Subject: Towable generator for our hire fleet

Hello,

We hire plant to building sites and events, and need a trailer-mounted diesel generator set that one person can tow to a site, uncouple and start. We'd take 300 a year. It's a middle-market product: cost matters, but breakdowns cost us more.

It must supply 25 kW continuously at 400/230 V, 50 Hz, for an eight-hour shift on one tank. Customers connect either a 32 A five-pole industrial socket or a load cable, 28 mm over its jacket with M8 lugs.

Our pickups have a 50 mm ball, its centre 550 mm above the road. They may tow 1,500 kg at 80 km/h, with a nose load of 50 to 100 kg. The brakes must satisfy UN R13 and hold the parked trailer on an 18% slope. Drivers must be able to reverse without getting out to set anything. For coupling up, one person must be able to raise the coupling by 200 mm.

Our yard allows 4.8 m of length, 1.85 m of width and 2.3 m of height.

Some customers want the set without its trailer. It must therefore come off the trailer and be handled by a fork truck with tines of 150 x 60 mm. A crane must be able to lift the whole machine by one hook.

It lives outdoors, in rain and in summers of 40 °C. Electrical parts need IP23. If the tank or a hose leaks, no fuel, oil or coolant may reach the ground. People work beside it, so keep it quiet and keep hands away from hot and turning parts. Daily checks and refuelling must be possible from the side, behind locks, but the emergency stop must always be within reach.

Regards,
Fleet purchasing

---

**What 25 kW makes the trailer carry**

I rate the set at 30 kW, which leaves a fifth in hand. At a power factor of 0.8 that is 37.5 kVA, or 37,500 / (1.732 x 400) = 54 A. With about 3.7 kW lost in the alternator, the shaft needs 33.7 kW. A 3.3 litre, four-cylinder diesel gives 34 kW at 1,500 rpm, where four poles make 50 Hz.

The set weighs about 880 kg and the trailer 270 kg, both dry. Fuel, oil and coolant bring the total to some 1,250 kg. An unbraked trailer, limited to 750 kg, is therefore out. One axle is enough: each tyre carries about 5.8 kN. A second axle would double the hubs, drums and brake cables.

**Lengthwise, with the fuel near the axle**

From alternator cap to radiator front the power unit is 1,535 mm long. Set across the trailer, with a 190 mm intake baffle at one end and a 240 mm silencer at the other, it needs 1,965 mm and breaks the width limit. So it lies lengthwise in a canopy 2,460 x 1,000 mm, between the mudguards.

A tank at the rear end would be easy to reach. But 80 kg of diesel 710 mm behind the axle shifts the nose load by 80 x 710 / 3,115 = 18 kg as it empties, over a third of the permitted band. I put the tank in the base, 170 mm ahead of the axle, where the shift is 4 kg. It measures 660 x 800 x 200 mm and holds about 100 litres.

Air enters at the rear, passes alternator and engine, and is pushed through the radiator into a front chamber. The silencer stands there, behind a bulkhead, so its heat leaves with the outgoing air. Foam 25 mm thick lines most of the canopy.

**A base that is also the drip tray**

The base has folded S235 sides, 2.66 mm thick and 305 mm high. Its 1.52 mm floor has no holes and is seal-welded all round. Apart from two plugged drains, the lowest openings are the cable entry's bolt holes, about 99 mm above the floor. On the level they do: behind the radiator's bearer, which divides the base, (2.02 - 0.53) m² x 0.099 m = about 148 litres fit round the tank, against 118 litres of fluids. But on an 18% slope with the nose up, liquid reaches them when it is 142 mm deep at the rear end, so only 995 x 142² / (2 x 0.18) mm³ = about 56 litres stay below them.

All 118 litres would stand about 220 mm deep at the rear end on that slope: 995 x (877 x 220 - 0.18 x 877² / 2) mm³ = 123 litres as far as the tank, of which the upstand that the cable entry still needs takes up about 5. The lower of the two earth bolts beside the cable entry lies under that level, so both are bedded in fuel-proof sealant.

Two fork pockets under the floor bolt to the trailer with four M12 bolts. For the crane, two posts and a cross beam carry one eye through the roof. The whole machine pulls 12.3 kN. On the 800 mm between posts, the 76.2 x 50.8 x 4 mm beam sees 12,300 x 800 / 4 / 19,500 = 126 MPa, against 355 MPa yield.

**Frame and springing**

Two folded channels, 108 mm deep, bolt to an A-shaped drawbar of 101.6 x 50.8 x 3 mm tube. With 100 kg on the ball, the drawbar's drilled section at the first upright bolts sees 981 x 1,667 / (2 x 18,600) = 44 MPa. Three times that on a rough road stays below the 235 MPa yield. Short tubes welded through the drawbar stop its bolts from crushing it. Fatigue at their welds isn't in that sum, and has still to be worked out.

Leaf springs would serve, but need hangers and shackles under both rails. I choose swing arms on square bars, held by rubber cords in one fixed tube. That tube also anchors the brake cables.

**Braking forward, giving way backward**

The coupling slides 90 mm and turns a 3:1 link, which pulls the brake rod 29 mm. A plain overrun brake would also apply when the driver backs. A manual lockout solves that, but somebody must get out to set it.

Instead, each backplate can rock 9 degrees on its stub axle. A drum turning backward drags the plate after its cable, which gives up 140 x 0.157 = 22 mm. The linings need 8.4 mm of cable before they touch. Together that is 30.4 mm, more than the 29 mm the overrun can pull. Driving forward returns the plate to its stop.

The handbrake reaches further than the overrun. Two springs past centre keep it pulling as the plates rock.

**Alternator and wiring**

The engine's flywheel housing is SAE 3 and its flywheel SAE 11.5. The rotor has one bearing, at the rear. Two 1.52 mm spring-steel discs centre its front end in the flywheel and carry the 215 N m. A two-bearing machine would add a bearing, a coupling and length.

We build the alternator here, from laminated cores, wound coils and cast end pieces. Buying one complete remains a real alternative, which I haven't costed.

A 63 A breaker and a residual-current device protect the output bars, and a 32 A breaker feeds the socket. The load cable enters under the control box through an M40 gland and ends on M8 studs. The emergency stop shows through the shut control door.

**Processes for 300 a year**

Press tools for large panels have few parts to earn their cost back, so the sheet pieces of frame, base, tank and canopy are laser-cut and folded. This asks for a few sheet gauges, a standard inside radius for each, and reliefs where flanges meet. Canopy panels are DC01, powder-coated.

Brake drums are sand-cast iron. The alternator's adaptor, end shield and fan are sand-cast aluminium, turned where they locate. Their cast walls need draft. The four double-curved roof corners are investment castings, because a brake can't fold a ball corner. The hubs, pins and bushes that we make are turned.

Bought parts include the engine, radiator, wheels and bearings, ball coupling, damper, mounts, battery, switchgear, latches and hinges.

**Order of assembly**

1. Weld the drawbar and axle; bolt up the frame.
2. Fit the overrun gear, then the axle with its arms and brakes, the jockey wheel, lamps, mudguards and wheels.
3. Weld the base, bolt it on, and fit mounts and tank.
4. Join rotor, stator and engine, then lower the unit in.
5. Add radiator, exhaust, battery, lifting frame and hoses.
6. Close with corner panels, control box, wiring, roof, end panels and doors; test under load.

**Check against the brief**

- 25 kW, 400/230 V, 50 Hz: met on paper at 30 kW. At that rating the engine has only 0.3 kW over; to be tested.
- Eight hours: met on paper. Of 95 litres filled, about 9 stay below the suction pipe; the other 86, at an estimated 9.3 l/h, last 9.2 hours at full rating.
- Socket and load cable: met; the socket has five poles for 32 A, the gland's bore is 28 mm and the studs are M8.
- Ball: met; its centre is at 548 mm.
- 1,500 kg: met by estimate, about 1,250 kg full; to be weighed.
- Nose load: to be weighed. The set alone gives 880 x 190 / 3,115 = 54 kg if its mass centre is mid-base, and the drawbar adds to it, which may bring it near 100 kg. The mass centres must be worked out before release; if they give more than 100 kg, the axle must move forward.
- 80 km/h and UN R13: to be tested. Lift at the lining's middle is 8.5 x sin 26° x 64 / 140 = 1.7 mm, where 1.6 mm is required. That margin is thin, and the cables' stretch, yet to be calculated, comes off it. If too little is left, the cam's lobes must stand further off its axis and the backplates rock further.
- Reversing: to be tested. On paper only 1.4 mm of cable is to spare, so it depends on correct adjustment. How closely the brakes can be set must be established; if not closely enough, the rocking angle must grow.
- 18% slope: to be tested. An estimated 1.16 kN in the rod holds it, and the springs give 1.3 kN.
- Raising the coupling by 200 mm: met; the leg extends 235 mm, and the ball end rises further. The crank needs about 20 N but many turns, at 2 mm each. Below towing height the leg winds in by only 20 mm; after that its tube must be slid up in the clamp.
- Size: met at 4,282 x 1,646 x 2,030 mm. The open rain flap reaches about 2,105 mm.
- Forks: met for the tines, with mouths of 193 x 89 mm; their centres are 1,200 mm apart, which needs a wide fork carriage. While the set is on the trailer, the mudguards keep the truck about 320 mm away from it, so it also needs long tines. Purchasing must say whether its trucks have both; if not, the pockets must move closer together and a crane must take the set off its trailer.
- Crane: the beam's strength is met on paper, but the posts' feet, bolts and welds still need their sums; proof load and hanging angle are to be tested.
- Leaks: met on level ground, if rainwater is drained off. Missed on an 18% slope with the nose up, where the base holds only about 56 litres below the cable entry's bolt holes. A welded upstand inside the base must keep liquid from the cable entry and its bolts. The liquid would reach 186 mm up it, so 215 mm is high enough. How the entry's nuts are reached behind it, and how rain gets out from there, has to be worked out.
- 40 °C, IP23 and noise: to be tested. I estimate 1.2 m³/s of air, warmed by about 25 K.
- Hot and turning parts: guards cover fan, belt and manifold, and the pipe is lagged up to the silencer; to be tested with a probe. Missed at the tail pipe, whose last 90 mm stand unguarded above the roof at some 300 °C. A perforated guard must surround them, clear of the pipe and of the opening rain flap; its shape and its fixing to the roof have to be worked out.
- Side access, locks and emergency stop: met for daily checks and fuel, as dipstick, gauge and fuel cap lie within 240 mm of the set's right side and are reached through its locking doors, and the stop is outside, 1.36 m up; the radiator's own cap lies under a screwed hatch in the roof.
- Cost at 300 a year: not costed; this must be done, with a bought alternator compared, before release.

Most edges that hands meet are drawn broken, but those of the doors and their frames, the seam edges of base, sills, corner panels and roof, and sawn tube ends, are drawn square. Left so they could cut, so they are brushed too, before coating. The swing arms' droop, when the trailer is jacked up, is still to be tried.

The upstand and the tail pipe's guard aren't yet in the model that follows, which keeps the fork pockets 1,200 mm apart. Release waits for these two, for the sums, the costing, the tests and the weighing listed above, and for purchasing's answer about the forks.

design.py (build123d, millimetres) builds the pieces and their assembly, and ends with product, the parts list, where each made piece names the folder of its shop programs. Its other words: bodies: what moves as one, the first standing still; joins: how the copies of a body hold; joints: a tree, each at 0 in the pose drawn; stops: copies that meet at the end of a range; couples: gears, screws, belts and cables; followers: pushed along until they touch; rolls: how it runs on the floor; springs: their two ends; cables: drawn only; order: each copy with the way it comes from, and how far; show: about six seconds of the product at work; along: threaded on before the wire is fixed; beside: lies by the product; bends: pressed aside as the other moves; carries: the load of its use; yearly: how many are made in a year; spec: the ratings, loads, sizes and flows of such a product; drives: what moves each axis; tools: tool points with their payload; harnesses: wires and cables with their ends, holds and runs, cut to length. Part 1 of 13:

FILE: design.py
"""Trailer-mounted diesel generator set: 30 kW, 400/230 V, 50 Hz, in a lined canopy on a braked single axle."""

from collections import defaultdict
from dataclasses import dataclass
from math import acos, asin, atan2, ceil, cos, degrees, dist, radians, sin, sqrt, tan

from build123d import *


# ================================================================ sizes
# x runs from the axle toward the hitch; the right side, with the controls, is -y.

# Sheet gauges with their inside bend radii
SKIN, SHEET, BASE_T, RAIL_T, PLATE, THICK, HEAVY, SLAB = 1.52, 1.9, 2.66, 3.42, 4.76, 6.35, 7.94, 12.7
BEND_R = {SKIN: 1.5, SHEET: 2, BASE_T: 3, RAIL_T: 4, PLATE: 5, THICK: 8}
FOAM = 25
EDGE_BREAK = 0.3  # brushed off the cut edges that a hand meets, on pieces too large to tumble

# Trailer frame
FRAME_REAR, FRAME_FRONT, FRAME_Y, RAIL_TAB = -1090, 1428, 550, 72
BEAM_W, BEAM_H, BEAM_WALL, BEAM_R = 50.8, 101.6, 3, 6
BEAM_EARTH, BEAM_VENT, BEAM_VENT_D = (1280, 32), (1352, 25), 8  # in the right beam's outer wall: along it, and over its middle
RAIL_BOTTOM, RAIL_FLANGE, RAIL_H = 406, 55, BEAM_H + 2 * RAIL_T
RAIL_MID, RAIL_TOP, RAIL_INSIDE = RAIL_BOTTOM + RAIL_H / 2, RAIL_BOTTOM + RAIL_H, FRAME_Y - RAIL_T
ROW = 25  # the rails' two rows of holes lie this far over and under their middle
BEAM_Y = RAIL_INSIDE - BEAM_W / 2
STUB_REAR, KINK_X, NOSE_X, BEAM_ANGLE = 1325, 1580, 2875, 20
BEAM_L = (NOSE_X - KINK_X) / cos(radians(BEAM_ANGLE))
CROSS_X, STUB_BOLT_XS, GUIDE_REACH = 1393, (1448, 1478), 118
CROSS_END_ROOM = 1  # the cross tube's end plates stand so far clear of each flange of the rail
POCKET_XS, POCKET_W, POCKET_H = (-400, 800), 200, 92
BEARER_W, BEARER_FOOT = POCKET_W, 40  # the bearer's webs stand under the pocket's legs
CARRIER_X, CARRIER_FLANGE, SPARE_X, SPARE_Z = -610, 60, -603, 332
LAMP_X, LAMP_PLATE_W, LAMP_Y, LAMP_Z = -1033, 165, 620, 425
GUARD_R, GUARD_SKIRT, GUARD_W, GUARD_T, GUARD_Y, GUARD_BOLT_ANGLE = 405, 55, 235, 2.5, 585, 21
GUARD_TRIM = ((GUARD_R - 6, 0), (GUARD_R - GUARD_SKIRT - 20, 70))  # the slanted ends of the skirt
STEP_TOP, STEP_X, STEP_W, STEP_RIB_X, STEP_FLANGE = 510, 497, 225, 447, 88
CRUSH_D, CRUSH_WALL, CRUSH_HOLE = 15.875, 2.5, 16  # tubes that keep the bolts from crushing the drawbar, welded in and dressed flush

# Road lights
LEAD_D, LAMP_LEAD_D, CLIP_HOLE, CLIP_RISE, GROMMET_HOLE, LAMP_LEAD = 8.9, 7, 6.5, 9, 16, (20, 11)
RAIL_CLIP_XS, REAR_CLIP_YS, CARRIER_HOLE_Y, CROSS_CLIP_Y = (*range(1150, -351, -300), -760), (100, -140, -380), 505, 460
JUNCTION, JUNCTION_Y, PLUG_S, PLUG_L, PLUG_NOSE, PLUG_RISE = (90, 50, 36), 320, 850, 100, 35, 32
SIDE_LEAD_D, SIDE_CLIP_XS, SIDE_LEAD_EXIT, SIDE_LEAD_DROP, TWIN_RISE = 5.6, RAIL_CLIP_XS[-4:], (466, 445), 26, 18
FRONT_LAMP, FOG_LAMP_W, LAMP_BOSS, LAMP_BOSS_L = (725, 480), 76, 12, 8
NUMBER_PLATE, PLATE_LAMP_Z, PLATE_DROP = (520, 110), 490, 70  # the plate's middle lies so far under its lamp

# Axle, brakes and wheels; a wheel's z points outward from its mounting face
TYRE_R, WHEEL_Y, WHEEL_OFFSET, WHEEL_PCD, WHEEL_DISC = 320, 740, 25, 139.7, 4
WHEEL_BOSS, WHEEL_SEAT_D, WHEEL_HOLE, WHEEL_CONE, WHEEL_PITCH = 6, 18, 14, 60, 1.5  # the bolts' cone seats
RIM_SEAT_R, RIM_LIP_R, RIM_W = 177.5, 195, 140
AXLE_X, AXLE_Z, AXLE_TUBE, AXLE_HALF, AXLE_BAR = 140, 352, 76.2, 577, 44.45  # rubber-cord axle
ARM_Y, ARM_T, CORD_D, AXLE_BAR_L = 580, 25.4, 27, 580
AXLE_WIND = 17  # the standing load winds each bar so far from its free place
DRUM_R, DRUM_DEPTH, HUB_D, HUB_PRESS, BACKPLATE_Z, BACKPLATE_T = 100, 74, 106, 0.06, -76, HEAVY  # the turning outer rings sit in R7 bores
INNER_BEARING, INNER_BEARING_Z, OUTER_BEARING, OUTER_BEARING_Z = (35, 72, 18.25), -63.25, (30, 62, 17.25), -14  # taper rollers 30207 and 30206, back to back
HUB_SEAL, HUB_NUT_Z, HUB_PIN_Z = (45, 72, 8), OUTER_BEARING_Z + OUTER_BEARING[2], 16
DRUM_WEB, DRUM_BOSS, DRUM_NOSE, DRUM_WAIST, CAGE_D, CAGE_DEPTH = 14, 92, 14, 56, 63, 4
SHOE_Z, SHOE_W, SHOE_ARC, LINING_T, SHOE_PIVOT, SHOE_SPRING, SHOE_HOOK = -46, 48, 110, 4, (42, -64), (42, 54), 8
ADJUSTER_BLOCK, STAR_D, STAR_T, SHOE_HEEL, HEEL_R, ADJUSTMENT = (31.75, 22.225, 41), 24, 7, 24, 100, 6  # the heels' adjusters
LINING_R = DRUM_R - 0.1
CAM_Y, CAM_T, CAM_LOBE, CAM_HEAD, CAM_TURN, CAM_ARM = 76, 16, 8.5, 30, 7.5, 64  # the blade's two round lobes lie CAM_LOBE off its axis
CABLE_R, CABLE_Z, CABLE_STOP, FERRULE_L = CAM_Y + CAM_ARM, ARM_Y + ARM_T / 2 - WHEEL_Y, 42, 22  # the cable lies in the swing arm's plane, inboard of the tyre
CAM_SQUARE, CAM_BLADE_Z, CAM_BLADE_H, CAM_LEVER_Z, CENTRE_HOLE = 16, SHOE_Z - 10, 19, CABLE_Z - 5, 3
CAM_BORE, CAM_BOSS, LARGE_WASHER, CABLE_THREAD = 22, 34, (10.5, 30, 2.5), 25
SHOE_TIP, TIP_PAD = CAM_T / 2 + CAM_LOBE * sin(radians(CAM_TURN)), (30, 16)
# Auto-reverse: each backplate rocks on its stub. A drum that runs forward holds it on its stop; one that runs backward drags it after the cable,
# which gives up more than the overrun's whole stroke can pull. The handbrake pulls further, and is drawn holding the trailer from rolling back
BRAKE_TURN, ROCK, PLATE_SEAT, PLATE_BUSH, PLATE_HUB = 60, 9, 50, (55, 40), (66, 50)  # the cam lies BRAKE_TURN behind the top
PLATE_STOP_TURN, PLATE_STOP_R, PLATE_STOP_EDGES, TANG_W, TANG_L = 15, 124, (-80, -30), 10, 28
PLATE_COIL, PLATE_SPRING_L, CIRCLIP, CIRCLIP_Z = (22, 2.5), 42, (42.5, 52, 1.75), BACKPLATE_Z + 0.2

HITCH_Z, BALL_X, BALL_Z, BALL_D, STROKE = 553, 3115, 548, 50, 90
FOOT_REAR, FOOT_Z, FOOT_BOLT_XS = 2330, RAIL_MID + BEAM_H / 2, (2625, 2740, 2835)
FOOT_TOP = FOOT_Z + PLATE
GUIDE_REAR, GUIDE_FRONT, GUIDE_D, GUIDE_BORE, BUSH_L = 2480, 2850, 63.5, 57.15, 40
NIPPLE_XS = (2662, 2790)
GUIDE_SLOT = (14, 139)  # wide and long
DRAW_REAR, DRAW_FRONT, TUBE_D, TUBE_WALL = 2612, 3035, 47.625, 3
BUSH_XS, BUSH_PIN, BUSH_PIN_Z, PLUG_WELD, PLUG_WELD_XS = (DRAW_REAR, GUIDE_FRONT - BUSH_L + 5), (4, 10), 9, 10, (2690, 2770)
DAMPER_REAR, DAMPER_FRONT, HEAD_BOLT_X, HEAD_FLAT = 2498, 2967, 3015, 28
GAITER_REAR, GAITER_FRONT, GAITER_D, GAITER_ROOM, SLEEVE_FRONT, FOOT_FRONT = 2830, 2950, 100, 104, 2997, 2850
GAITER_CUFF = 62  # the bore that is stretched onto the guide tube and the coupling's neck
LINK_ARM, LINK_SHORT, LINK_SWING, FINGER_R = 90, 30, 60, 8
LINK_OFF, LINK_ON, LINK_RESERVE, LEVER_SWING = 45, 63, 22, 70  # off, the link's eye hangs LINK_OFF back; only the handbrake takes it past LINK_SWING
LINK_HUB_D, PIVOT_SLEEVE_D, SLEEVE_PLAY = 25, 18, 0.1
LINK_EYE, HOOK_R, CLEVIS_PIN_D, PIN_LIE = 26, 25, 12, 170  # the pin rolls in the back of the link's hook, which pulls the rod and can't buckle it
FINGER_ANGLE = 90 - LINK_SWING / 2 + LINK_ON
PIVOT_X, PIVOT_Z = DRAW_REAR - HEAVY - FINGER_R - STROKE / 2, 445
CHEEK_Y, LEVER_Y, LEVER_W, LEVER_LEAN = GUIDE_D / 2 + PLATE, -46, 28, 14
LEVER_PIN_D, LEVER_PIN_END, LEVER_PIN_ARM, LEVER_PIN_ANGLE = 19.05, 16, 85, -72
SPRING_Y, SPRING_D, SPRING_LUG, SPRING_LUG_R, SPRING_GROOVE, HOOK_HOLE = 97, 36, (-195, 38), 8, 12.5, 6
SPRING_POST_ARM, SPRING_POST_ANGLE, BREAKAWAY_Y = 50, 54, 68  # the springs pass centre 5 degrees before the lever is off
LINK_HOLE, LINK_BOSS, LINK_LUG_X = (-14, 35), 17, 120
LEVER_COIL, LINK_COIL, SHOE_COIL = (SPRING_D, 5.6), (12, 1.2), (10, 1.5)  # outside and wire of the springs
ROD_SLOPE, ROD_START, ROD_L, EQUALISER_S, CABLE_Y = 3, 38, 2400, 2155, 45
ROCKER_D, ROCKER_H, ROCKER_HOLE, CABLE_HOLE = 22, 25.4, 14, 8.5  # the equaliser's round middle
ROD_COIL, ROD_SPRING_L, SEAT_T, SEAT_BORE = (58, 10), 158, 4, 12  # the spring store behind the equaliser
EYE_ANGLE = ROD_SLOPE - 90 - LINK_OFF + LINK_ON
ROD_OFF, ROD_ON, ROD_FULL = (LINK_SHORT * sin(radians(swing - LINK_OFF)) for swing in (0, LINK_ON, LINK_ON + LINK_RESERVE))
TAKE_UP = ROD_ON - ROD_OFF
ROD_X, ROD_Z, _ = Vector(PIVOT_X, PIVOT_Z) + polar(LINK_SHORT, EYE_ANGLE) + polar((LINK_EYE - CLEVIS_PIN_D) / 2, PIN_LIE)
HANDLE_PIVOT = (-57, 30)
CLEVIS, CLEVIS_TIP, CLEVIS_ROOT, CLEVIS_END, CLEVIS_SLOT, CLEVIS_HOLE, GRIP_WALL, GRIP_MOUTH = 19.05, 12, -34, -60, 10.2, CLEVIS_PIN_D + 0.1, 2.8, 337
GRIP_LINE, GRIP_BEND, GRIP_HALF = [(-49, 335), (-53, 410), (4, 494)], 110, 11
CHAIN_WIRE, CHAIN_W, CHAIN_L, CHAIN_PITCH = 6, 22, 36, 24.5

# Jockey wheel and prop
JOCKEY_S, JOCKEY_LEAN, JOCKEY_SWIVEL, JOCKEY_TRAIL, JOCKEY_R, JOCKEY_W, JOCKEY_BORE = 903, 6, -65, 132, 100, 50, 20
JOCKEY_TOP, JOCKEY_BOTTOM, JOCKEY_UP, JOCKEY_DOWN, JOCKEY_KEY_Z = 37, -315, 20, 235, -295
LEG_D, LEG_PLUG, LEG_L, SPINDLE_D, SPINDLE_PITCH, SWIVEL_D, SWIVEL_H = 41.275, 35, 335, 16, 2, 57.15, 40
WIRE_D, KNOB_BORE, CRANK_ARM, CRANK_Z = 9.525, 9.3, 100, 104
GRIP_Z, KNOB_Z, GRIP_PIN, GRIP_PIN_Z, KNOB_PIN_Z = 45, CRANK_Z + 20, (4, 20), 30, 12
CRANK_LINE, CRANK_BEND = [(0, 0, JOCKEY_TOP + 27), (0, 0, CRANK_Z), (CRANK_ARM, 0, CRANK_Z), (CRANK_ARM, 0, CRANK_Z + 55)], 16
THRUST_BEARING, CAP_PLUG, CRANK_PIN_Z, LEG_SLOT = (12, 26, 9), 12, JOCKEY_TOP + 18, 6.4  # 51101
THRUST_Z = JOCKEY_TOP - CAP_PLUG - THRUST_BEARING[2]
CLAMP_OFF, CLAMP_FOOT, CLAMP_SCREW, CLAMP_EAR, CLAMP_BOLT_X = 42, 11, (44, 12), 14, 50
CLAMP_BORE, CLAMP_SLIT, DRAFT = 47.7, 3, 1.5
PROP_X, PROP_CLEAR, PROP_DOWN, PROP_FOOT_D = -863, 60, 100, 95

# Base, tank and lifting frame
SET_X, SET_L, SET_W, CORNER_R = 190, 2460, 1000, 25
BASE_Z, BASE_H, BASE_RETURN, BASE_TOP_FLANGE, BASE_FLANGE = 635, 305, 52, 80, 50
BASE_TOP, FLOOR_TOP, BASE_INSIDE = BASE_Z + BASE_H, BASE_Z + BASE_T + SKIN, SET_W / 2 - BASE_T
ENTRY_X, ENTRY_Z, ENTRY_FRAME, ENTRY_HOLE = -740, 828, 200, 148
TRIM_T, TRIM_LIP, CLEAT_H, CLEAT_EAR = 1.5, 2.5, 30, 8
DRAIN_X, DRAIN_ZS, EARTH_X, EARTH_ZS, MARKER_XS, MARKER_Z = 562, (860, 814), -960, (917, 768), (-419, 804), 667
MOUNT_XS, MOUNT_Y, MOUNT_D, MOUNT_H, MOUNT_TRAVEL, CROSS_TOP, CROSS_W = (-265, 650), 230, 75, 50, 3, 875, 120
TANK_X, TANK_L, TANK_W, TANK_H, TANK_T, TANK_FOOT_Y = 170, 660, 800, 200, BASE_T, 350
TANK_BAFFLE_Y, TANK_TAB_XS, TANK_TAB = 135, (-180, 0, 180), 60
FILLER, GAUGE, STAND_PIPES = (-120, -320), (-20, -320), ((215, -368), (250, -300))
TANK_DRAIN, DRAIN_BOSS_H, PORT_SEAT, DRAIN_PITCH, SEAL_RING = (-250, 22), 14, 2, 1.5, (20, 1.5)
TANK_BEARER_H, REST_Y, REST_W = 62, -62, 40  # the tank hangs between two bearers, and carries a rest for the battery's tray
POST, POST_Y, POST_TOP, LIFT_BEAM_H, EYE_W, EYE_Z = 50.8, 400, 1700, 76.2, 72, 1885
LIFT_PAD, GUSSET_W, GUSSET_FOOT, BUND_DRAIN = 140, BASE_TOP_FLANGE - BASE_T - 4, 40, (300, 22)
SEPARATOR_Y, SEPARATOR_OFF, SEPARATOR_PORT, FUEL_Z, LIFT_PUMP_X = -386, 50, 18, 1170, 490
SEPARATOR_BOLT_ZS = (FUEL_Z + 40, FUEL_Z + 70)
BATTERY, BATTERY_AT = (278, 175, 190), (-11, 318, 873)
POST_FEET = {"Plus": 19.5, "Minus": 17.9}  # EN 50342 posts, taper 1 in 9

# Canopy
WALL_H, ROOF_H, SILL_H, BAY_L = 840, 80, 135, 1220
WALL_TOP, PANEL_L, FRAME_H = BASE_TOP + WALL_H, (SET_L - BAY_L) / 2, WALL_H - SILL_H
JAMB, PANEL_FLANGE, PANEL_WRAP, END_FLANGE, END_LAP, PANEL_BOLT_Y = 65, 35, 110, 30, 30, 21
END_W = SET_W - 2 * PANEL_WRAP
VENT_W, VENT_BOTTOM, LOUVRE_PITCH, LOUVRES, BAFFLE_W, BAFFLE_DEPTH = 660, -260, 60, 10, 500, 190
VENT_TOP = VENT_BOTTOM + LOUVRES * LOUVRE_PITCH
LOUVRE_DEPTH, LOUVRE_L = 44, VENT_W + 30
SOCKET, SOCKET_H, SOCKET_HINGE, BACK_BOX = (200, -355), 52, (44, 48), (170, 96, 90)
DOOR_GAP, DOOR_W, DOOR_H, DOOR_DEPTH, FRAME_DEPTH, SEAL_H, CENTRE_POST = 2, 606, 699, 26, 33, 10, 70
HINGE_Z, HINGE_PIN_Y, HINGE_LEAF_T, HINGE_STRAP_T = 237, -7, 4, 6
LATCH_X, LATCH_FLANGE, LATCH_BODY, PADDLE_PIVOT = 490, (148, 102), (124, 78), (42, 8)
PADDLE_TURN, PADDLE_ARM, PADDLE_TIP_R, LATCH_SLOT = 35, 34, 4, 13
SLAM_REAR, SLAM_Y, SLAM_T, SLAM_W, SLAM_CATCH = 14, FRAME_DEPTH + SHEET, 18, 20, 12  # the latch's sprung bolt
SLAM_TRAVEL = PADDLE_ARM * sin(radians(PADDLE_TURN))
ROOF_RIB_XS, HATCH_X, HATCH_HOLE, HATCH_D, HATCH_GASKET = (-620, 400), 700, 120, 180, 2
STUD_FOOT, DOOR_STUD_X = 2, 50

# Control panel; from the middle of its opening, y inward
CONTROL_X, CONTROL_Z, OPENING, SURROUND = -718, 1426, (406, 604), (482, 682)
BOX_X, BOX_Z, BOX_DEPTH, BOX_FLANGE = OPENING[0] / 2 + 2, OPENING[1] / 2 + 2, 220, 35
LID_X, LID_Z, LID_STEP, LID_BOTTOM = OPENING[0] / 2 - 2, OPENING[1] / 2 - 2, (-33, -117), -159
LID_HINGE_ZS, LID_HINGE_T = (205, -93), 6
WINDOW, STOP_RECESS = (-182, 163, 62, 281), (67, 161, -137, -22)
PULL, PULL_SIZE, LOCK = (-132, -42), (40, 88), (-186, -71)
FASCIA_Y, FASCIA_SPLIT = 48, -119
CONTROLLER, CONTROLLER_SIZE, BEZEL_H, CASE_WALL, BOARD_Z, BOARD_T = (-13, 196), (241, 182), 14, 2.5, 2.4, 1.6
BOARD_SIZE, BOARD_SCREW, CASE_SCREW, DISPLAY = (200, 140, 3), (94, 64), (112, 82), (-35, 43, 12, 48)
KEYS = [*[(x, -57, 15) for x in range(-75, 76, 30)], (-75, -17, 13), (75, -17, 13), (-75, 36, 12), (-92, 36, 8), (-58, 36, 8), (-75, 53, 8), (-75, 19, 8)]
LAMPS = [(136, 259 - 25 * k) for k in range(8)]
STOP, ISOLATOR, GROMMET, DEVICE_HOLE, ISOLATOR_DEPTH, ISOLATOR_STUD, ISOLATOR_RING = (114, -69), (89, -283), (-117, -209), 22.5, 36, 17, 32
BRIDGE_X, BRIDGE_Y, BREAKER_Z, OUTPUT_Z, BAR_PITCH, BAR_STUD, CT_RISE = -55, 103, 10, -215, 35, 36, 92
DIN_L, SHORT_DIN_L, DIN_H, POLE, TOGGLE_PIVOT, INSULATOR_T = 220, 150, 7.5, 18, (-5, 58), 10
MODULE_H, CAGE_Z, TAP_Z, WAYS, WAY_W, STRIP_H = 90, 20, 7, 17, 6.2, 50  # a device's large and small terminals lie so far in front of the rail
BOX_BACK, GLAND_Y, LOOM_X, TIE_RISE = BOX_DEPTH - SKIN, 160, 120, 7
GLAND_BORES, GLAND_PLAY, GLAND_THREAD = {20: 10.1, 25: 18.4, 32: 22.5, 40: 28}, 0.3, 10
SPREADER, SPREADER_Y, LOAD_EARTH_AT = (160, 84, 80), 96, (40, 82)  # the well under the output bars
FASCIA_GASKET, FASCIA_RIM, FASCIA_SILL, ISOLATOR_TAB, PLUNGER = 2, 168, 12, (54, -260), (148, 12)
SWITCH_H, DISPLAY_PINS, DISPLAY_HEADER = 5, 8, (4, 9)
BOARD_POSTS = [(-60, -62), (0, -62), (60, -62), (-62, -14), (62, -14), (-64, 26), (-82, 45)]
# The controller's sockets: middle, room in the case's back, and turn
BOARD_PLUGS = {"J1": (-70, -37, 26, 20, 0), "J2": (-34, -37, 36, 20, 0), "J3": (15, -37, 52, 20, 0), "J4": (59, -37, 26, 20, 0), "J5": (30, 61, 34, 16, 0), "J6": (90, 24, 58, 20, 90)}
RELAY_JOBS, LINES = ("START", "FUEL", "GLOW"), ("N", "L1", "L2", "L3")
PLUG_NETS = {"J1": ["CONTROL", "GND", "+12V", "RUN"], "J2": [net for job in RELAY_JOBS for net in ("RUN", f"{job}_COIL")],
             "J3": ["CHARGE", "OIL", "GND", "HEAT", "GND", "PICKUP", "GND", "LEVEL", "GND"], "J4": ["I1", "I2", "I3", "MID"],
             "J5": [*[f"LAMP{k + 1}" for k in range(len(LAMPS))], *["+12V"] * len(LAMPS)], "J6": ["VN", None, "V1", None, "V2", None, "V3"]}

# Engine, from the face of its flywheel housing on the crank's axis
ENGINE_X, CRANK_H = 40, 225
CRANK_AXIS_Z = CROSS_TOP + MOUNT_H + CRANK_H
SAE_BORE, SAE_PCD, SAE_D = 409.6, 428.6, 451  # SAE 3 housing
DISC_D, DISC_PCD, DISC_DEPTH = 352.4, 333.4, 39.6  # SAE 11.5 flywheel
BELT_X, BELT_W, BELT_T = 714, 12, 5
CYLINDER_XS, INTAKE, RING_TEETH, PINION_TEETH, RING_MODULE = (200, 320, 440, 560), (-150, 345), 130, 11, 3
STARTER_Y, CLEANER_REAR, CLEANER_FRONT, CLEANER_R, AIR_D = RING_MODULE * (RING_TEETH + PINION_TEETH) / 2, -165, 70, 86, 60
CRANK_PULLEY, FAN_PULLEY, CHARGER_PULLEY = (0, 0, 75), (0, 180, 65), (215, 130, 35)  # y, z, radius
FAN_D, FAN_Z = 460, CRANK_AXIS_Z + FAN_PULLEY[1]
RADIATOR_X, RADIATOR_T, CORE, SHROUD = 880, 75, 560, 85
BULKHEAD_X, BULKHEAD_BOLT, STAY_W, STAY_BOLT_X = RADIATOR_X + RADIATOR_T, (CORE / 2 + 13, 230), 30, 10
BELT_GUARD, BELT_GUARD_X, BELT_GUARD_DEPTH, NOSE_R = (-110, 290, -92, 285), BELT_X - 16, 47, 60  # right, left, bottom, top
SLOT_L, SLOT_TIE, GUARD_LAP = 65, 5, 20  # the guards' longest slot, the ties between slots, and the lap of one guard over the other
BELT_GUARD_BOLTS = {"Lower": [(-88, -70), (120, -70), (120, 70)], "Upper": [(-66, 262), (96, 236)]}
SHIELD_Y, SHIELD_Z, SHIELD_SIDE, SHIELD_LIP, BOTTLE_AT = 160, 400, 428, 20, (-385, 1500)
SHIELD_BOLTS, SHIELD_SIDE_XS = [(220, SHIELD_Y), (400, SHIELD_Y), (575, SHIELD_Y), (380, 285)], (475, 590)  # three on the manifold's log, three on its elbow
HOUSING_R, STAPLE_H, PAD_H, DIPSTICK = 215, 14, 13, (540, -260, 130)
SENDER_SIZES = {"Oil sender": (12, 10, 26, 52), "Heat sender": (14, 12, 18, 28), "Speed pickup": (16, 29, 18, 30), "Intake heater": (20, 25, 22, 26)}  # thread, its length, body, height

# Exhaust
PIPE_D, PIPE_WALL, STACK_X, STACK_TOP, FLAP_PIVOT_X = 60.3, 2, 1208, 1996, -76
OUTLET, OUTLET_FLANGE, OUTLET_BOLT, FLEX_L, FLEX_D = (700, 370, 1450), 100, 37, 120, 76
SILENCER_D, SILENCER_H, SILENCER_BAFFLE_ZS, TAIL_START, CONDENSATE_X = 240, 800, (250, 420), 120, 95
SLEEVE_D, SLEEVE_WALL, SLEEVE_L, SLEEVE_RISE = 88.9, 1.5, 70, 45  # the heat break where the tail pipe passes the roof
GASKET_T, LAGGING_D, LAGGING, PIPE_NOTCH = 1.5, 100, (20, 250), 72
PIPE_RUN, PIPE_BEND = STACK_X - OUTLET[0] - HEAVY - FLEX_L, 150
PIPE_LINE = [(0, 0, 0), (PIPE_RUN, 0, 0), (PIPE_RUN, SILENCER_D / 2 - 30 - OUTLET[1], 0)]
PIPE_X = OUTLET[0] + HEAVY + FLEX_L
LAGGED_LINE = [(BULKHEAD_X + 5 - PIPE_X, 0, 0), PIPE_LINE[1], (PIPE_RUN, SILENCER_D / 2 + 4 - OUTLET[1], 0)]  # from the bulkhead to the silencer

# Alternator; z runs rearward from the flywheel housing's face
STATOR_D, STATOR_BORE, AIR_GAP, CORE_Z, CORE_L, SLOTS, SLOT_W, SLOT_DEPTH, OVERHANG = 330, 210, 1, 195, 220, 36, 10, 24, 55
DUCTS, DUCT_ARC, DUCT_DEPTH = 8, 36, 8  # cooling ducts in the back of the stator's core
POLE_W, SHOE_SPAN, POLE_NECK, COIL_BUILD, POLE_FACE_R = 70, 116, 82, 25, 97
CAGE_BAR_D, CAGE_R, CAGE_ANGLES = 6.35, 96, [90 * k + a for k in range(4) for a in (-18, -6, 6, 18)]  # the damper cage
BARREL_Z, BARREL_L, RING_D, RING_PCD = 110, 390, 400, 374
BARREL_R, BARREL_END = STATOR_D / 2 + PLATE, BARREL_Z + BARREL_L
HUB_FACE, HUB_END, HUB_SEAT, CORE_SEAT, CARRIER_SEAT, EXCITER_SEAT, SHRINK = 2 * SKIN - DISC_DEPTH, 25, 55, 60, 52, 50, 0.08
KEY_W, KEY_H, KEY_L, KEYWAY_TOP = 16, 10, 45, HUB_SEAT / 2 + 4.3  # DIN 6885
DIODE_Z, DIODE_PCD, EXCITER_Z, EXCITER_L, EXCITER_D, EXCITER_ROTOR_D, EXCITER_POLE, EXCITER_SLOTS, EXCITER_SLOT_W = 466, 116, 535, 35, 220, 140, 26, 24, 6
MAIN_BEARING, MAIN_BEARING_Z, BEARING_FLOAT = (45, 100, 25), 585, 2  # 6309
BEARING_SEAT, RACE_SEAT, SPIGOT_PLAY = MAIN_BEARING[0] + 0.01, MAIN_BEARING[1] - 0.01, 0.05  # k5 and K7
FIELD_END, RACE_START, RACE_END = (z - BARREL_END for z in (EXCITER_Z + EXCITER_L, MAIN_BEARING_Z - 2, MAIN_BEARING_Z + MAIN_BEARING[2] + BEARING_FLOAT))  # in the end shield
SADDLE_Z, SADDLE_H, TERMINAL_BOX, LEAD_HOLE, LEAD_HOLE_Y, STUD_PITCH, STUD_BOARD_T = 328, 185, (240, 270, 100), 50, -100, 36, 30
LEAD_HOLE_Z = SADDLE_Z - LEAD_HOLE_Y - BARREL_Z
WINDING_STUDS, EARTH_STUD, REGULATOR_TABS = [((1.5 - k) * STUD_PITCH, 0, STUD_BOARD_T) for k in range(4)], (90, -66, SKIN), [(x, -24, 32) for x in (30, 18, -18, -30)]
ADAPTOR_R, ADAPTOR_WALL, ADAPTOR_FLANGE, ADAPTOR_NECK, SPIGOT_L, SHIELD_FLANGE, SCREEN_SPAN = 193, 7, 12, 86, 6, 20, 178
HUB_OUTSIDE, BLOWER_D, BLOWER_BACK, SHAFT_D, DIODE_H = 120, 296, 6, 63, 20
HUB_SPIGOT, DISC_PLAY, BLADE_H, THROAT_D = 70, 0.03, 68, 224  # the spigot centres the rotor in its discs; the adaptor's throat is the fan's eye
BLADES = 11
CORE_PIN_D, CORE_PIN_L, CARRIER_PIN_R = 6, 20, 30
DIODE_ANGLES, FIELD_SCREW_R = [half + a for half in (0, 180) for a in (-45, 0, 45)], 38

# Hoses: outside, bore, bend radius and centre line
PIPE_TOP, PORT_X = FLOOR_TOP + TANK_H + 45, SET_X + POST / 2 + SEPARATOR_OFF + 45
SUCTION_PIPE, RETURN_PIPE = ((TANK_X + x, y) for x, y in STAND_PIPES)
HOSES = {
    "Top hose": (42, 32, 40, [(680, 0, 1570), (680, 0, FAN_Z + 312), (865, 0, FAN_Z + 312)]),
    "Bottom hose": (42, 32, 50, [(718, -170, FAN_Z), (718, -245, FAN_Z), (718, -245, FAN_Z - 312), (865, -245, FAN_Z - 312)]),
    "Oil drain hose": (18, 12, 60, [(DRAIN_X, -125, 925), (DRAIN_X, -220, 925), (DRAIN_X, -330, DRAIN_ZS[0]), (DRAIN_X, -478, DRAIN_ZS[0])]),
    "Coolant drain hose": (18, 12, 55, [(525, -150, 1080), (525, -235, 1080), (525, -235, DRAIN_ZS[1]), (DRAIN_X, -360, DRAIN_ZS[1]), (DRAIN_X, -478, DRAIN_ZS[1])]),
    "Overflow hose": (16, WIRE_D, 60, [(RADIATOR_X + RADIATOR_T / 2, y, z) for y, z in ((-44, FAN_Z + 361), (BOTTLE_AT[0], FAN_Z + 361), (BOTTLE_AT[0], BOTTLE_AT[1] + 88))]),
    "Suction hose": (16, WIRE_D, 50, [(*SUCTION_PIPE, PIPE_TOP - 22), (*SUCTION_PIPE, FUEL_Z), (PORT_X, SEPARATOR_Y + SEPARATOR_PORT, FUEL_Z)]),
    "Feed hose": (16, WIRE_D, 110, [(PORT_X, SEPARATOR_Y - SEPARATOR_PORT, FUEL_Z), (LIFT_PUMP_X, SEPARATOR_Y - SEPARATOR_PORT, FUEL_Z), (LIFT_PUMP_X, -225, FUEL_Z)]),
    "Return hose": (16, WIRE_D, 60, [(*RETURN_PIPE, PIPE_TOP - 22), (*RETURN_PIPE, 1000), (RETURN_PIPE[0], -185, 1100), (RETURN_PIPE[0], -185, 1200)]),
}
HOSE_GRIP, PUSH_FIT, STRETCH = 22, 0.06, 1.6

# Standard fasteners by thread
PITCH = {4: 0.7, 5: 0.8, 6: 1, 8: 1.25, 10: 1.5, 12: 1.75}
CLEARANCE = {2.9: 3.4, 4: 4.5, 5: 5.5, 6: 6.6, 8: 9, 10: 11, 12: 13}
FITTED_HOLE = 12.2  # where an M12 bolt is a pin
HEXAGON = {4: (7, 2.8, 3.2, 3.2), 5: (8, 3.5, 4.7, 6.2), 6: (10, 4, 5.2, 7), 8: (13, 5.3, 6.8, 9.2), 10: (16, 6.4, 8.4, 11.4), 12: (18, 7.5, 10.8, 14.4)}  # flats, head, nut, lock nut
BUTTON = {2.9: (5.5, 2.4, 2), 4: (7.6, 2.2, 2.5), 5: (9.5, 2.75, 3), 6: (10.5, 3.3, 4), 8: (14, 4.4, 5), 10: (17.5, 5.5, 6)}  # head, height, key
CLINCH = {5: (6.4, 8.7, 2), 6: (8.7, 11, 4), 8: (10.5, 12.7, 5.5)}  # shank, body, height
WASHER = {8: (8.4, 16, 1.6), 10: (10.5, 20, 2)}
CONICAL_WASHER, TERMINAL_L, TERMINAL_DEPTH, TERMINAL_NUT = (8.4, 18, 2), 55, 18, HEXAGON[8][2]  # DIN 6796, and the M8 terminal studs

# ================================================================ where each copy stands
X, Y, Z = Vector(1, 0, 0), Vector(0, 1, 0), Vector(0, 0, 1)
HOME, TURN, FLIP = Location(), Rot(0, 0, 180), Rot(180, 0, 0)
SIDES = (-1, 1)


def facing(origin, z_dir, x_dir=None):
    return Location(Plane(origin, x_dir=x_dir, z_dir=z_dir))


def on_wall(x, z, y=0):
    """The frame of a device on a wall: x to the right, y up, z outward."""
    return facing((x, y, z), -Y, X)


def along_x(x, y=0, z=0):
    """z forward, x to the left, y up."""
    return facing((x, y, z), X, Y)


def opposite(place, x=SET_X):
    """The same place after half a turn about the upright through x."""
    return Pos(x, 0, 0) * TURN * Pos(-x, 0, 0) * place


def polar(radius, angle):
    return radius * cos(radians(angle)), radius * sin(radians(angle))


def circle_of(pcd, count, z, start=0):
    return [(*polar(pcd / 2, start + 360 * k / count), z) for k in range(count)]


def grid(xs, ys, zs):
    return [(x, y, z) for x in xs for y in ys for z in zs]


def pair(size, middle=0):
    return middle - size, middle + size


def spot(place, x=0, y=0, z=0):
    return (place * Pos(x, y, z)).position


def way(place, direction=Z):
    return spot(place, *direction) - place.position


def beam_y(x):
    """Half the distance between the drawbar beams' middles."""
    return BEAM_Y - (x - KINK_X) * tan(radians(BEAM_ANGLE))


def rod_z(x):
    return ROD_Z - (ROD_X - x) * tan(radians(ROD_SLOPE))


def chain(headings):
    """Links that run rearward from an eye, each with its rise and its turn inward."""
    node, links = Pos(-4.5, -14, 0), []
    for k, (rise, turn) in enumerate(headings):
        heading = Rot(0, 0, -turn) * Rot(0, rise, 0)
        links.append(node * heading * Pos(-CHAIN_PITCH / 2, 0, 0) * Rot(90 * (k + 1), 0, 0))
        node = node * Pos(spot(heading, -CHAIN_PITCH))
    return links


def hose_end(name, end):
    """The frame at a hose's mouth, z into the hose."""
    line = HOSES[name][3]
    mouth, inner = (line[0], line[1]) if end == 0 else (line[-1], line[-2])
    return facing(mouth, Vector(inner) - Vector(mouth))


def hooked(plate, first, second, first_in, second_in):
    """The frame of a spring between two points of a plate, and its length; it ends so far short of them."""
    run = Vector(second) - Vector(first)
    return plate * facing(Vector(first) + run.normalized() * first_in, run, Z), run.length - first_in - second_in


def hook_seat(coil, t):
    """How far a hook's wire lies from the middle of its hole in a plate so thick."""
    inside = coil[0] / 2 - coil[1]
    return (HOOK_HOLE - coil[1]) / 2 - inside + sqrt(inside ** 2 - t ** 2 / 4)


def on_housing(x, angle, turn=0, rise=0):
    """A frame on the flywheel housing, so many degrees from its top toward the right side."""
    return Pos(ENGINE_X + x, 0, CRANK_AXIS_Z) * Rot(angle, 0, 0) * Pos(0, 0, HOUSING_R + rise) * Rot(0, 0, turn)


RAILS = [Pos(0, s * FRAME_Y, RAIL_MID) for s in SIDES]
RAIL_SIDES = [RAILS[0], RAILS[1] * FLIP]  # y inward on both sides
KINKS = [Pos(KINK_X, -BEAM_Y, RAIL_MID), Pos(KINK_X, BEAM_Y, RAIL_MID) * FLIP]
BEAMS = [kink * Rot(0, 0, BEAM_ANGLE) for kink in KINKS]
STEPS = [Pos(0, s * FRAME_Y, TYRE_R) for s in SIDES]
LEFT_BEAM = BEAMS[1] * FLIP  # y outward, z up
# The lighting lead's clips, from the plug rearward; z stands off the face, x is the way that the lead runs
LEAD_CLIPS = [*[LEFT_BEAM * facing((s, BEAM_W / 2, z), Y, -X) for s, z in ((1270, 28), (1020, 28), (770, 28))],
              LEFT_BEAM * facing((620, 0, -BEAM_H / 2), -Z, -Y), *[LEFT_BEAM * facing((s, -BEAM_W / 2, -30), -Y, -X) for s in (480, 280)],
              facing((CROSS_X, CROSS_CLIP_Y, RAIL_MID - BEAM_H / 2), -Z, -X), *[facing((x, RAIL_INSIDE, RAIL_MID), -Y, -X) for x in RAIL_CLIP_XS]]
LAMP_CLIPS = [facing((FRAME_REAR + BASE_T, y, RAIL_MID), X, -Y) for y in REAR_CLIP_YS]
SIDE_CLIPS = [facing((x, -RAIL_INSIDE, RAIL_MID), Y, X) for x in SIDE_CLIP_XS[::-1]]
BEAM_TIES = [LEFT_BEAM * Pos(s, 0, 0) for s in (115, 65)]
JUNCTION_BOX, PLUG_HOLDER = along_x(FRAME_REAR + BASE_T, JUNCTION_Y, RAIL_MID), LEFT_BEAM * facing((PLUG_S, BEAM_W / 2, -12), Y, X)
PLUG = PLUG_HOLDER * along_x(-15, 0, PLUG_RISE)
WHEELS = [facing((0, s * WHEEL_Y, TYRE_R), Y * s, X * -s) for s in SIDES]
DRUMS = [wheel * Rot(0, 0, 10) for wheel in WHEELS]
WHEEL_SEATS = circle_of(WHEEL_PCD, 5, WHEEL_BOSS)
GUARDS = [wheel * Pos(0, 0, GUARD_Y - WHEEL_Y) for wheel in WHEELS]
SPARE = Pos(SPARE_X, 0, SPARE_Z)
BRAKES = [wheel * Rot(0, 0, -s * BRAKE_TURN) for wheel, s in zip(WHEELS, SIDES)]
BACKPLATES = [on_wall(0, TYRE_R, s * (WHEEL_Y + BACKPLATE_Z - BACKPLATE_T / 2)) * Rot(0, 0, BRAKE_TURN) for s in SIDES]
PLATE_STOPS = [plate * Rot(0, 0, PLATE_STOP_TURN) * Pos(0, PLATE_STOP_R) * Rot(-90 * s, 0, 0) for plate, s in zip(BACKPLATES, SIDES)]
SHOES = [brake * Pos(0, 0, SHOE_Z) * Rot(0, turn, 0) for brake in BRAKES for turn in (0, 180)]
ANCHORS = [brake * Pos(s * SHOE_PIVOT[0], SHOE_PIVOT[1], 0) for brake in BRAKES for s in (1, -1)]
CAMS = [brake * Pos(0, CAM_Y, 0) * Rot(0, 0, -s * CAM_TURN) for brake, s in zip(BRAKES, SIDES)]
CABLE_BRACKET = along_x(AXLE_X + AXLE_TUBE / 2, 0, rod_z(AXLE_X + AXLE_TUBE / 2 + HEAVY / 2))
FERRULES = [*[CABLE_BRACKET * Pos(x, 0, 0) * FLIP for x in pair(CABLE_Y)], *[brake * facing((s * (CABLE_STOP + SLAB), CABLE_R, CABLE_Z), X * s) for brake, s in zip(BRAKES, SIDES)]]
NIPPLES = [cam * Pos(0, CAM_ARM, CAM_LEVER_Z) * Rot(0, 0, s * CAM_TURN) for cam, s in zip(CAMS, SIDES)]
AXLE_ENDS = [facing((AXLE_X, s * AXLE_HALF, AXLE_Z), Y * s, X * -s) for s in SIDES]
CORD_OFF = (AXLE_TUBE / 2 - PLATE + AXLE_BAR / 2) / (1 + sqrt(2) * cos(radians(AXLE_WIND)))  # the middle of a pocket between tube and bar
PIVOT = Pos(PIVOT_X, 0, PIVOT_Z)
LEVER_PIN, SPRING_POST = polar(LEVER_PIN_ARM, LEVER_PIN_ANGLE), polar(SPRING_POST_ARM, SPRING_POST_ANGLE)
LINK_LUG = (LINK_LUG_X, SPRING_LUG[1])
LEVER_SPRINGS = [hooked(PIVOT * on_wall(0, 0, y), SPRING_LUG, SPRING_POST, hook_seat(LEVER_COIL, PLATE), -(SPRING_GROOVE + LEVER_COIL[1]) / 2) for y in pair(SPRING_Y)]
SPRING_L = LEVER_SPRINGS[0][1]
LINK_SPRING, LINK_SPRING_L = hooked(PIVOT * on_wall(0, 0), LINK_HOLE, LINK_LUG, hook_seat(LINK_COIL, HEAVY), hook_seat(LINK_COIL, PLATE))
SHOE_SPRINGS = [hooked(brake * Pos(0, 0, SHOE_Z), (-SHOE_SPRING[0], SHOE_SPRING[1]), SHOE_SPRING, *[hook_seat(SHOE_COIL, PLATE)] * 2) for brake in BRAKES]
ROD = Pos(ROD_X, 0, ROD_Z) * Rot(0, -ROD_SLOPE, 0) * along_x(0)
EQUALISER = ROD * Pos(0, 0, -EQUALISER_S)
ROCKER = EQUALISER * Pos(0, 0, ROCKER_D / 2)
ROD_SPRING = EQUALISER * Pos(0, 0, -SEAT_T - ROD_SPRING_L)
CLEVIS_PIN, COTTER_Z = ROD * facing((-CLEVIS / 2, 0, 0), -X, Z), -CLEVIS - 1.45
BALL = Pos(BALL_X, 0, BALL_Z)
CHAIN_EYES = [BEAMS[0] * Pos(1300, -BEAM_W / 2, 7), LEFT_BEAM * Pos(1185, -BEAM_W / 2, -10)]
# The safety chain's end lies stowed on the overrun's foot; laid forward it reaches 160 past the ball
SAFETY_CHAIN = chain([(-12, 0), (-35, 0), (-12, 0), (15, 0), (42, 0), (55, 0), (50, 0), (36, 0), (18, 10), (2, 35), *[(0, turn) for turn in (60, 80, 108, 136, 164, 192, 205, 205, 205)]])
SHORT_CHAIN = chain([(-18, 0), (-44, 0), (-70, 0), *[(-90, 0)] * 4])
HOOK = Pos(2915, -58, 480)
JOCKEY = BEAMS[0] * Pos(JOCKEY_S, -BEAM_W / 2 - CLAMP_OFF, 3) * Rot(0, -JOCKEY_LEAN, 0)
CRANK = JOCKEY * Rot(0, 0, 180 - BEAM_ANGLE)
JOCKEY_HUB = Rot(0, 0, JOCKEY_SWIVEL) * on_wall(JOCKEY_TRAIL, -5)
JOCKEY_AXLE_Z = JOCKEY_W / 2 + (JOCKEY_R - JOCKEY_W / 2) * sqrt(1 - way(JOCKEY * JOCKEY_HUB).Z ** 2)
FORK_DROP = ((JOCKEY * JOCKEY_HUB).position.Z - JOCKEY_AXLE_Z) / way(JOCKEY).Z  # the leg is wound out until the wheel stands
FORK = JOCKEY * Pos(0, 0, -FORK_DROP) * Rot(0, 0, JOCKEY_SWIVEL)
JOCKEY_WHEEL = JOCKEY * Pos(0, 0, -FORK_DROP) * JOCKEY_HUB
LEG_Z = -FORK_DROP + SWIVEL_H / 2 + 5
LEG = JOCKEY * Pos(0, 0, LEG_Z)
LEG_SLOT_ENDS, SPINDLE_TIP = (JOCKEY_KEY_Z - LEG_Z - JOCKEY_UP - 3, JOCKEY_KEY_Z - LEG_Z + JOCKEY_DOWN + 3), round(LEG_Z + LEG_L - JOCKEY_DOWN - 35)
PROP = Pos(PROP_X, FRAME_Y + CLAMP_OFF, RAIL_MID) * TURN
PROP_L = RAIL_MID + JOCKEY_TOP + PROP_DOWN - PROP_CLEAR - PLATE
CLAMPS = [JOCKEY, PROP]
CLAMP_SCREWS = [clamp * on_wall(*CLAMP_SCREW, 1 - CLAMP_EAR) * Rot(0, 0, turn) for clamp, turn in zip(CLAMPS, (66, -20))]
CLAMP_HANDLES = [screw * along_x(-10, 0, 30) for screw in CLAMP_SCREWS]
GRIP_PINS = [*[handle * on_wall(0, GRIP_Z + GRIP_PIN_Z, GRIP_PIN[1] / 2) for handle in CLAMP_HANDLES], CRANK * on_wall(CRANK_ARM, KNOB_Z + KNOB_PIN_Z, GRIP_PIN[1] / 2)]
SWIVEL_WASHER = LEG * Pos(0, 0, -5.3 - SWIVEL_H - LARGE_WASHER[2])

BASE = Pos(SET_X, 0, BASE_Z)
RIGHT = Pos(0, -SET_W / 2, 0)  # the set's right face, y inward
REAR = Pos(SET_X - SET_L / 2, 0, 0) * Rot(0, 0, -90)  # its rear face, y inward
BASE_SIDES = [RIGHT * Pos(SET_X, 0, BASE_Z), opposite(RIGHT * Pos(SET_X, 0, BASE_Z))]
SILLS = [side * Pos(0, 0, BASE_H) for side in BASE_SIDES]
ENDS = [end * Pos(0, -SKIN, BASE_TOP + WALL_H / 2) for end in (REAR, opposite(REAR))]
ENTRY = RIGHT * on_wall(ENTRY_X, ENTRY_Z)
DRAINS = [RIGHT * on_wall(DRAIN_X, z) for z in DRAIN_ZS]
TANK = Pos(TANK_X, 0, FLOOR_TOP)
TANK_LID = TANK * Pos(0, 0, TANK_H + TANK_T)
TANK_BOSSES = [TANK * facing((TANK_DRAIN[0], s * TANK_W / 2, TANK_DRAIN[1]), Y * s) for s in SIDES]
TANK_FEET = [TANK * turn * Pos(TANK_L / 2, 0, TANK_BEARER_H) for turn in (HOME, TURN)]
BUND_BOSSES = [end * facing((BUND_DRAIN[0], BASE_T, BASE_Z + BUND_DRAIN[1]), Y) for end in (REAR, opposite(REAR))]
POCKET_LEGS = [x for middle in POCKET_XS for x in pair((POCKET_W - RAIL_T) / 2, middle)]
SEPARATOR = Pos(SET_X + POST / 2 + SEPARATOR_OFF, SEPARATOR_Y, FUEL_Z)
POSTS = [Pos(SET_X, -POST_Y, BASE_TOP), opposite(Pos(SET_X, -POST_Y, BASE_TOP))]
TRAY = Pos(*BATTERY_AT)
# Corner panels and doors in turn: right rear, right front, left front, left rear
CORNERS = [sill * Pos(0, 0, WALL_H / 2) * Rot(0, turn, 0) * Pos(BAY_L / 2, 0, 0) for sill in SILLS for turn in (180, 0)]
DOORS = [sill * Pos(0, 0, SILL_H + FRAME_H / 2) * Rot(0, turn, 0) * Pos(-BAY_L / 2, 0, 0) for sill in SILLS for turn in (0, 180)]
DOOR_NAMES = ["right rear", "right front", "left front", "left rear"]
DOOR_FRAMES = [sill * Pos(0, FRAME_DEPTH, SILL_H + FRAME_H / 2) for sill in SILLS]
HINGES = [door * Pos(0, 0, z) for door in DOORS for z in pair(HINGE_Z)]
LATCHES = [door * Pos(LATCH_X, 0, 0) for door in DOORS]
ROOF = Pos(SET_X, 0, WALL_TOP)
HATCH, STACK_ROOT = ROOF * Pos(HATCH_X, 0, ROOF_H), Pos(STACK_X, 0, WALL_TOP + ROOF_H)

CONTROL = RIGHT * Pos(CONTROL_X, 0, CONTROL_Z)
LID = CONTROL * Pos(0, -SHEET, 0)
LID_HINGES = [LID * Pos(LID_X, 0, z) for z in LID_HINGE_ZS]
KEY_LOCK = LID * on_wall(*LOCK)
FASCIA = CONTROL * Pos(0, FASCIA_Y, 0)
FASCIA_FRAME = FASCIA * Pos(0, SKIN + 0.8 * FASCIA_GASKET, 0)
PANEL = FASCIA * on_wall(*CONTROLLER)
STOP_SWITCH, KEY_SWITCH = FASCIA * on_wall(*STOP, -SKIN), FASCIA_FRAME * on_wall(*ISOLATOR)
DIN_RAILS = [CONTROL * on_wall(BRIDGE_X, BREAKER_Z, BRIDGE_Y - DIN_H), CONTROL * on_wall(-70, 190, BOX_BACK - DIN_H)]

BREAKER, RCD, SOCKET_BREAKER = (DIN_RAILS[0] * Pos(k * POLE, 0, 0) for k in (-4, 0, 4))
SENSING_FUSES, CONTROL_FUSE, RELAYS = (DIN_RAILS[1] * Pos(k * POLE, 0, 0) for k in (-2, 0.5, 2.5))
STRIP = CONTROL * on_wall(LOOM_X, -135, BOX_BACK - DIN_H)
OUTPUT = CONTROL * on_wall(BRIDGE_X, OUTPUT_Z, BRIDGE_Y)
BARS = [OUTPUT * Pos((k - 1.5) * BAR_PITCH, 0, INSULATOR_T) for k in range(4)]
TRANSFORMER = OUTPUT * Pos(BAR_PITCH / 2, CT_RISE, INSULATOR_T)
COVER_SWITCH = FASCIA * Pos(PLUNGER[0], SKIN, -BOX_Z)
# Earth studs, each with the copy that it is welded to; z stands off the face
EARTH_STUDS = {
    **{f"{name} door": (f"Door-{k + 1}", DOORS[k] * facing((DOOR_STUD_X, SKIN, 0), Y)) for k, name in enumerate(DOOR_NAMES)},
    **{f"{name} jamb": (f"Door frame-{k // 2 + 1}", DOORS[k] * facing((SHEET, JAMB - 11, 0), X)) for k, name in enumerate(DOOR_NAMES)},
    **{f"frame {k}": (f"Door frame-{k + 1}", frame * Pos(s * 420, JAMB - 11 - FRAME_DEPTH, SHEET - FRAME_H / 2)) for k, (s, frame) in enumerate(zip(SIDES, DOOR_FRAMES))},
    **{f"base {k}": (f"{side} base side-1", SILLS[k] * Pos(SIDES[k] * 420, JAMB - 11, 0)) for k, side in enumerate(("Right", "Left"))},
    "control door": ("Control door-1", LID * facing((180, SKIN, 25), Y)), "fascia front": ("Fascia-1", FASCIA * on_wall(180, 25)), "fascia back": ("Fascia-1", FASCIA * facing((-152, SKIN, 150), Y)),
    "cover": ("Terminal cover-1", FASCIA * facing((-152, SKIN, -270), Y)),
    **{name: ("Control box-1", CONTROL * facing((-BOX_X, 150, z), X)) for name, z in (("upper box", 150), ("lower box", -165))},
    "rear panel": ("Rear panel-1", ENDS[0] * facing((30, SKIN, SOCKET[1] + 20), Y)), "base end": ("Base end-1", REAR * Pos(-110, BASE_FLANGE - 9, BASE_TOP)),
}

ENGINE = Pos(ENGINE_X, 0, CRANK_AXIS_Z)
ALTERNATOR = ENGINE * facing((0, 0, 0), -X, -Y)
TOP_BOX = ALTERNATOR * facing((0, SADDLE_H, SADDLE_Z), Y, X)
STUD_BOARD, REGULATOR = TOP_BOX * Pos(0, -22, SKIN), TOP_BOX * Pos(0, 94, SKIN)
RECTIFIER = ALTERNATOR * Pos(0, 0, DIODE_Z + INSULATOR_T)
CAGE_BARS = [polar(CAGE_R, angle) for angle in CAGE_ANGLES]
CORE_PINS = [ALTERNATOR * facing((s * r, 0, z), X * s) for r, z in ((BARREL_R, CORE_Z + CORE_L - 30), (EXCITER_D / 2 + 9.5, EXCITER_Z + EXCITER_L / 2)) for s in SIDES]
CARRIER_PINS = [RECTIFIER * facing((0, s * CARRIER_PIN_R, CORE_PIN_D / 2 + 0.05), Y * s) for s in SIDES]  # they keep the diode carrier on its shoulder
DIODES = [RECTIFIER * Rot(0, 0, angle) * Pos(DIODE_PCD / 2, 0, BASE_T) for angle in DIODE_ANGLES]
LOAD_ENTRY = CONTROL * Pos(BRIDGE_X, SPREADER_Y, -BOX_Z - SKIN - SPREADER[2]) * FLIP
CLEAT = Pos(LOAD_ENTRY.position.X, LOAD_ENTRY.position.Y, BASE_TOP - BASE_T)
SOCKET_BOX = ENDS[0] * facing((SOCKET[0], SKIN + BACK_BOX[2], SOCKET[1]), Y, X)
GLANDS = {20: [CONTROL * facing((x, GLAND_Y, -BOX_Z - SKIN), -Z) for x in pair(ISOLATOR_STUD, ISOLATOR[0])],
          25: [CONTROL * facing((15, GLAND_Y, -BOX_Z - SKIN), -Z), SOCKET_BOX],
          32: [TOP_BOX * on_wall(0, 70, -TERMINAL_BOX[1] / 2), CONTROL * facing((-105, BOX_DEPTH, -85), Y), CONTROL * facing((BOX_X + SKIN, 180, -250), X)],
          40: [LOAD_ENTRY]}
LOAD_EARTH = CONTROL * Pos(*LOAD_EARTH_AT, -BOX_Z)
# Ties: z stands off the face, x is the way that the loom runs
BOX_TIES = [CONTROL * facing((x, BOX_BACK, z), -Y, along) for x, z, along in ((LOOM_X, -30, Z), (LOOM_X, 50, Z), (LOOM_X, 215, Z), (50, 282, -X), (50, 98, -X), (-127, 50, Z))]
BEARER_TIES = [*[facing((MOUNT_XS[0] - CROSS_W / 2, y, CROSS_TOP - 30), -X, -Y) for y in (160, 0, -160)], facing((MOUNT_XS[0], -330, CROSS_TOP), Z, X)]
BOND_TIE = RIGHT * facing((EARTH_X + 20, BASE_TOP_FLANGE - 14, BASE_TOP), Z, Y)
TOP_BOX_TIES = [TOP_BOX * facing((TERMINAL_BOX[0] / 2, y, 22), X, Y) for y in (-60, 90)]
STAPLES = [on_housing(52, 15, 0, 4), on_housing(98, -35, 90), on_housing(98, 42, -90), on_housing(98, 88, -90), *[ENGINE * facing((x, 105, 175), Y, X) for x in (260, 500)]]
EARTH_PAD = on_housing(88, 135)
SENDERS = {"Oil sender": ENGINE * facing((200, -225, 34), -Y, X), "Heat sender": ENGINE * facing((125, 45, 345), -X, Y), "Speed pickup": on_housing(79, 112, 0, PAD_H),
           "Intake heater": ENGINE * facing((170, -150, 307), -Z, X)}
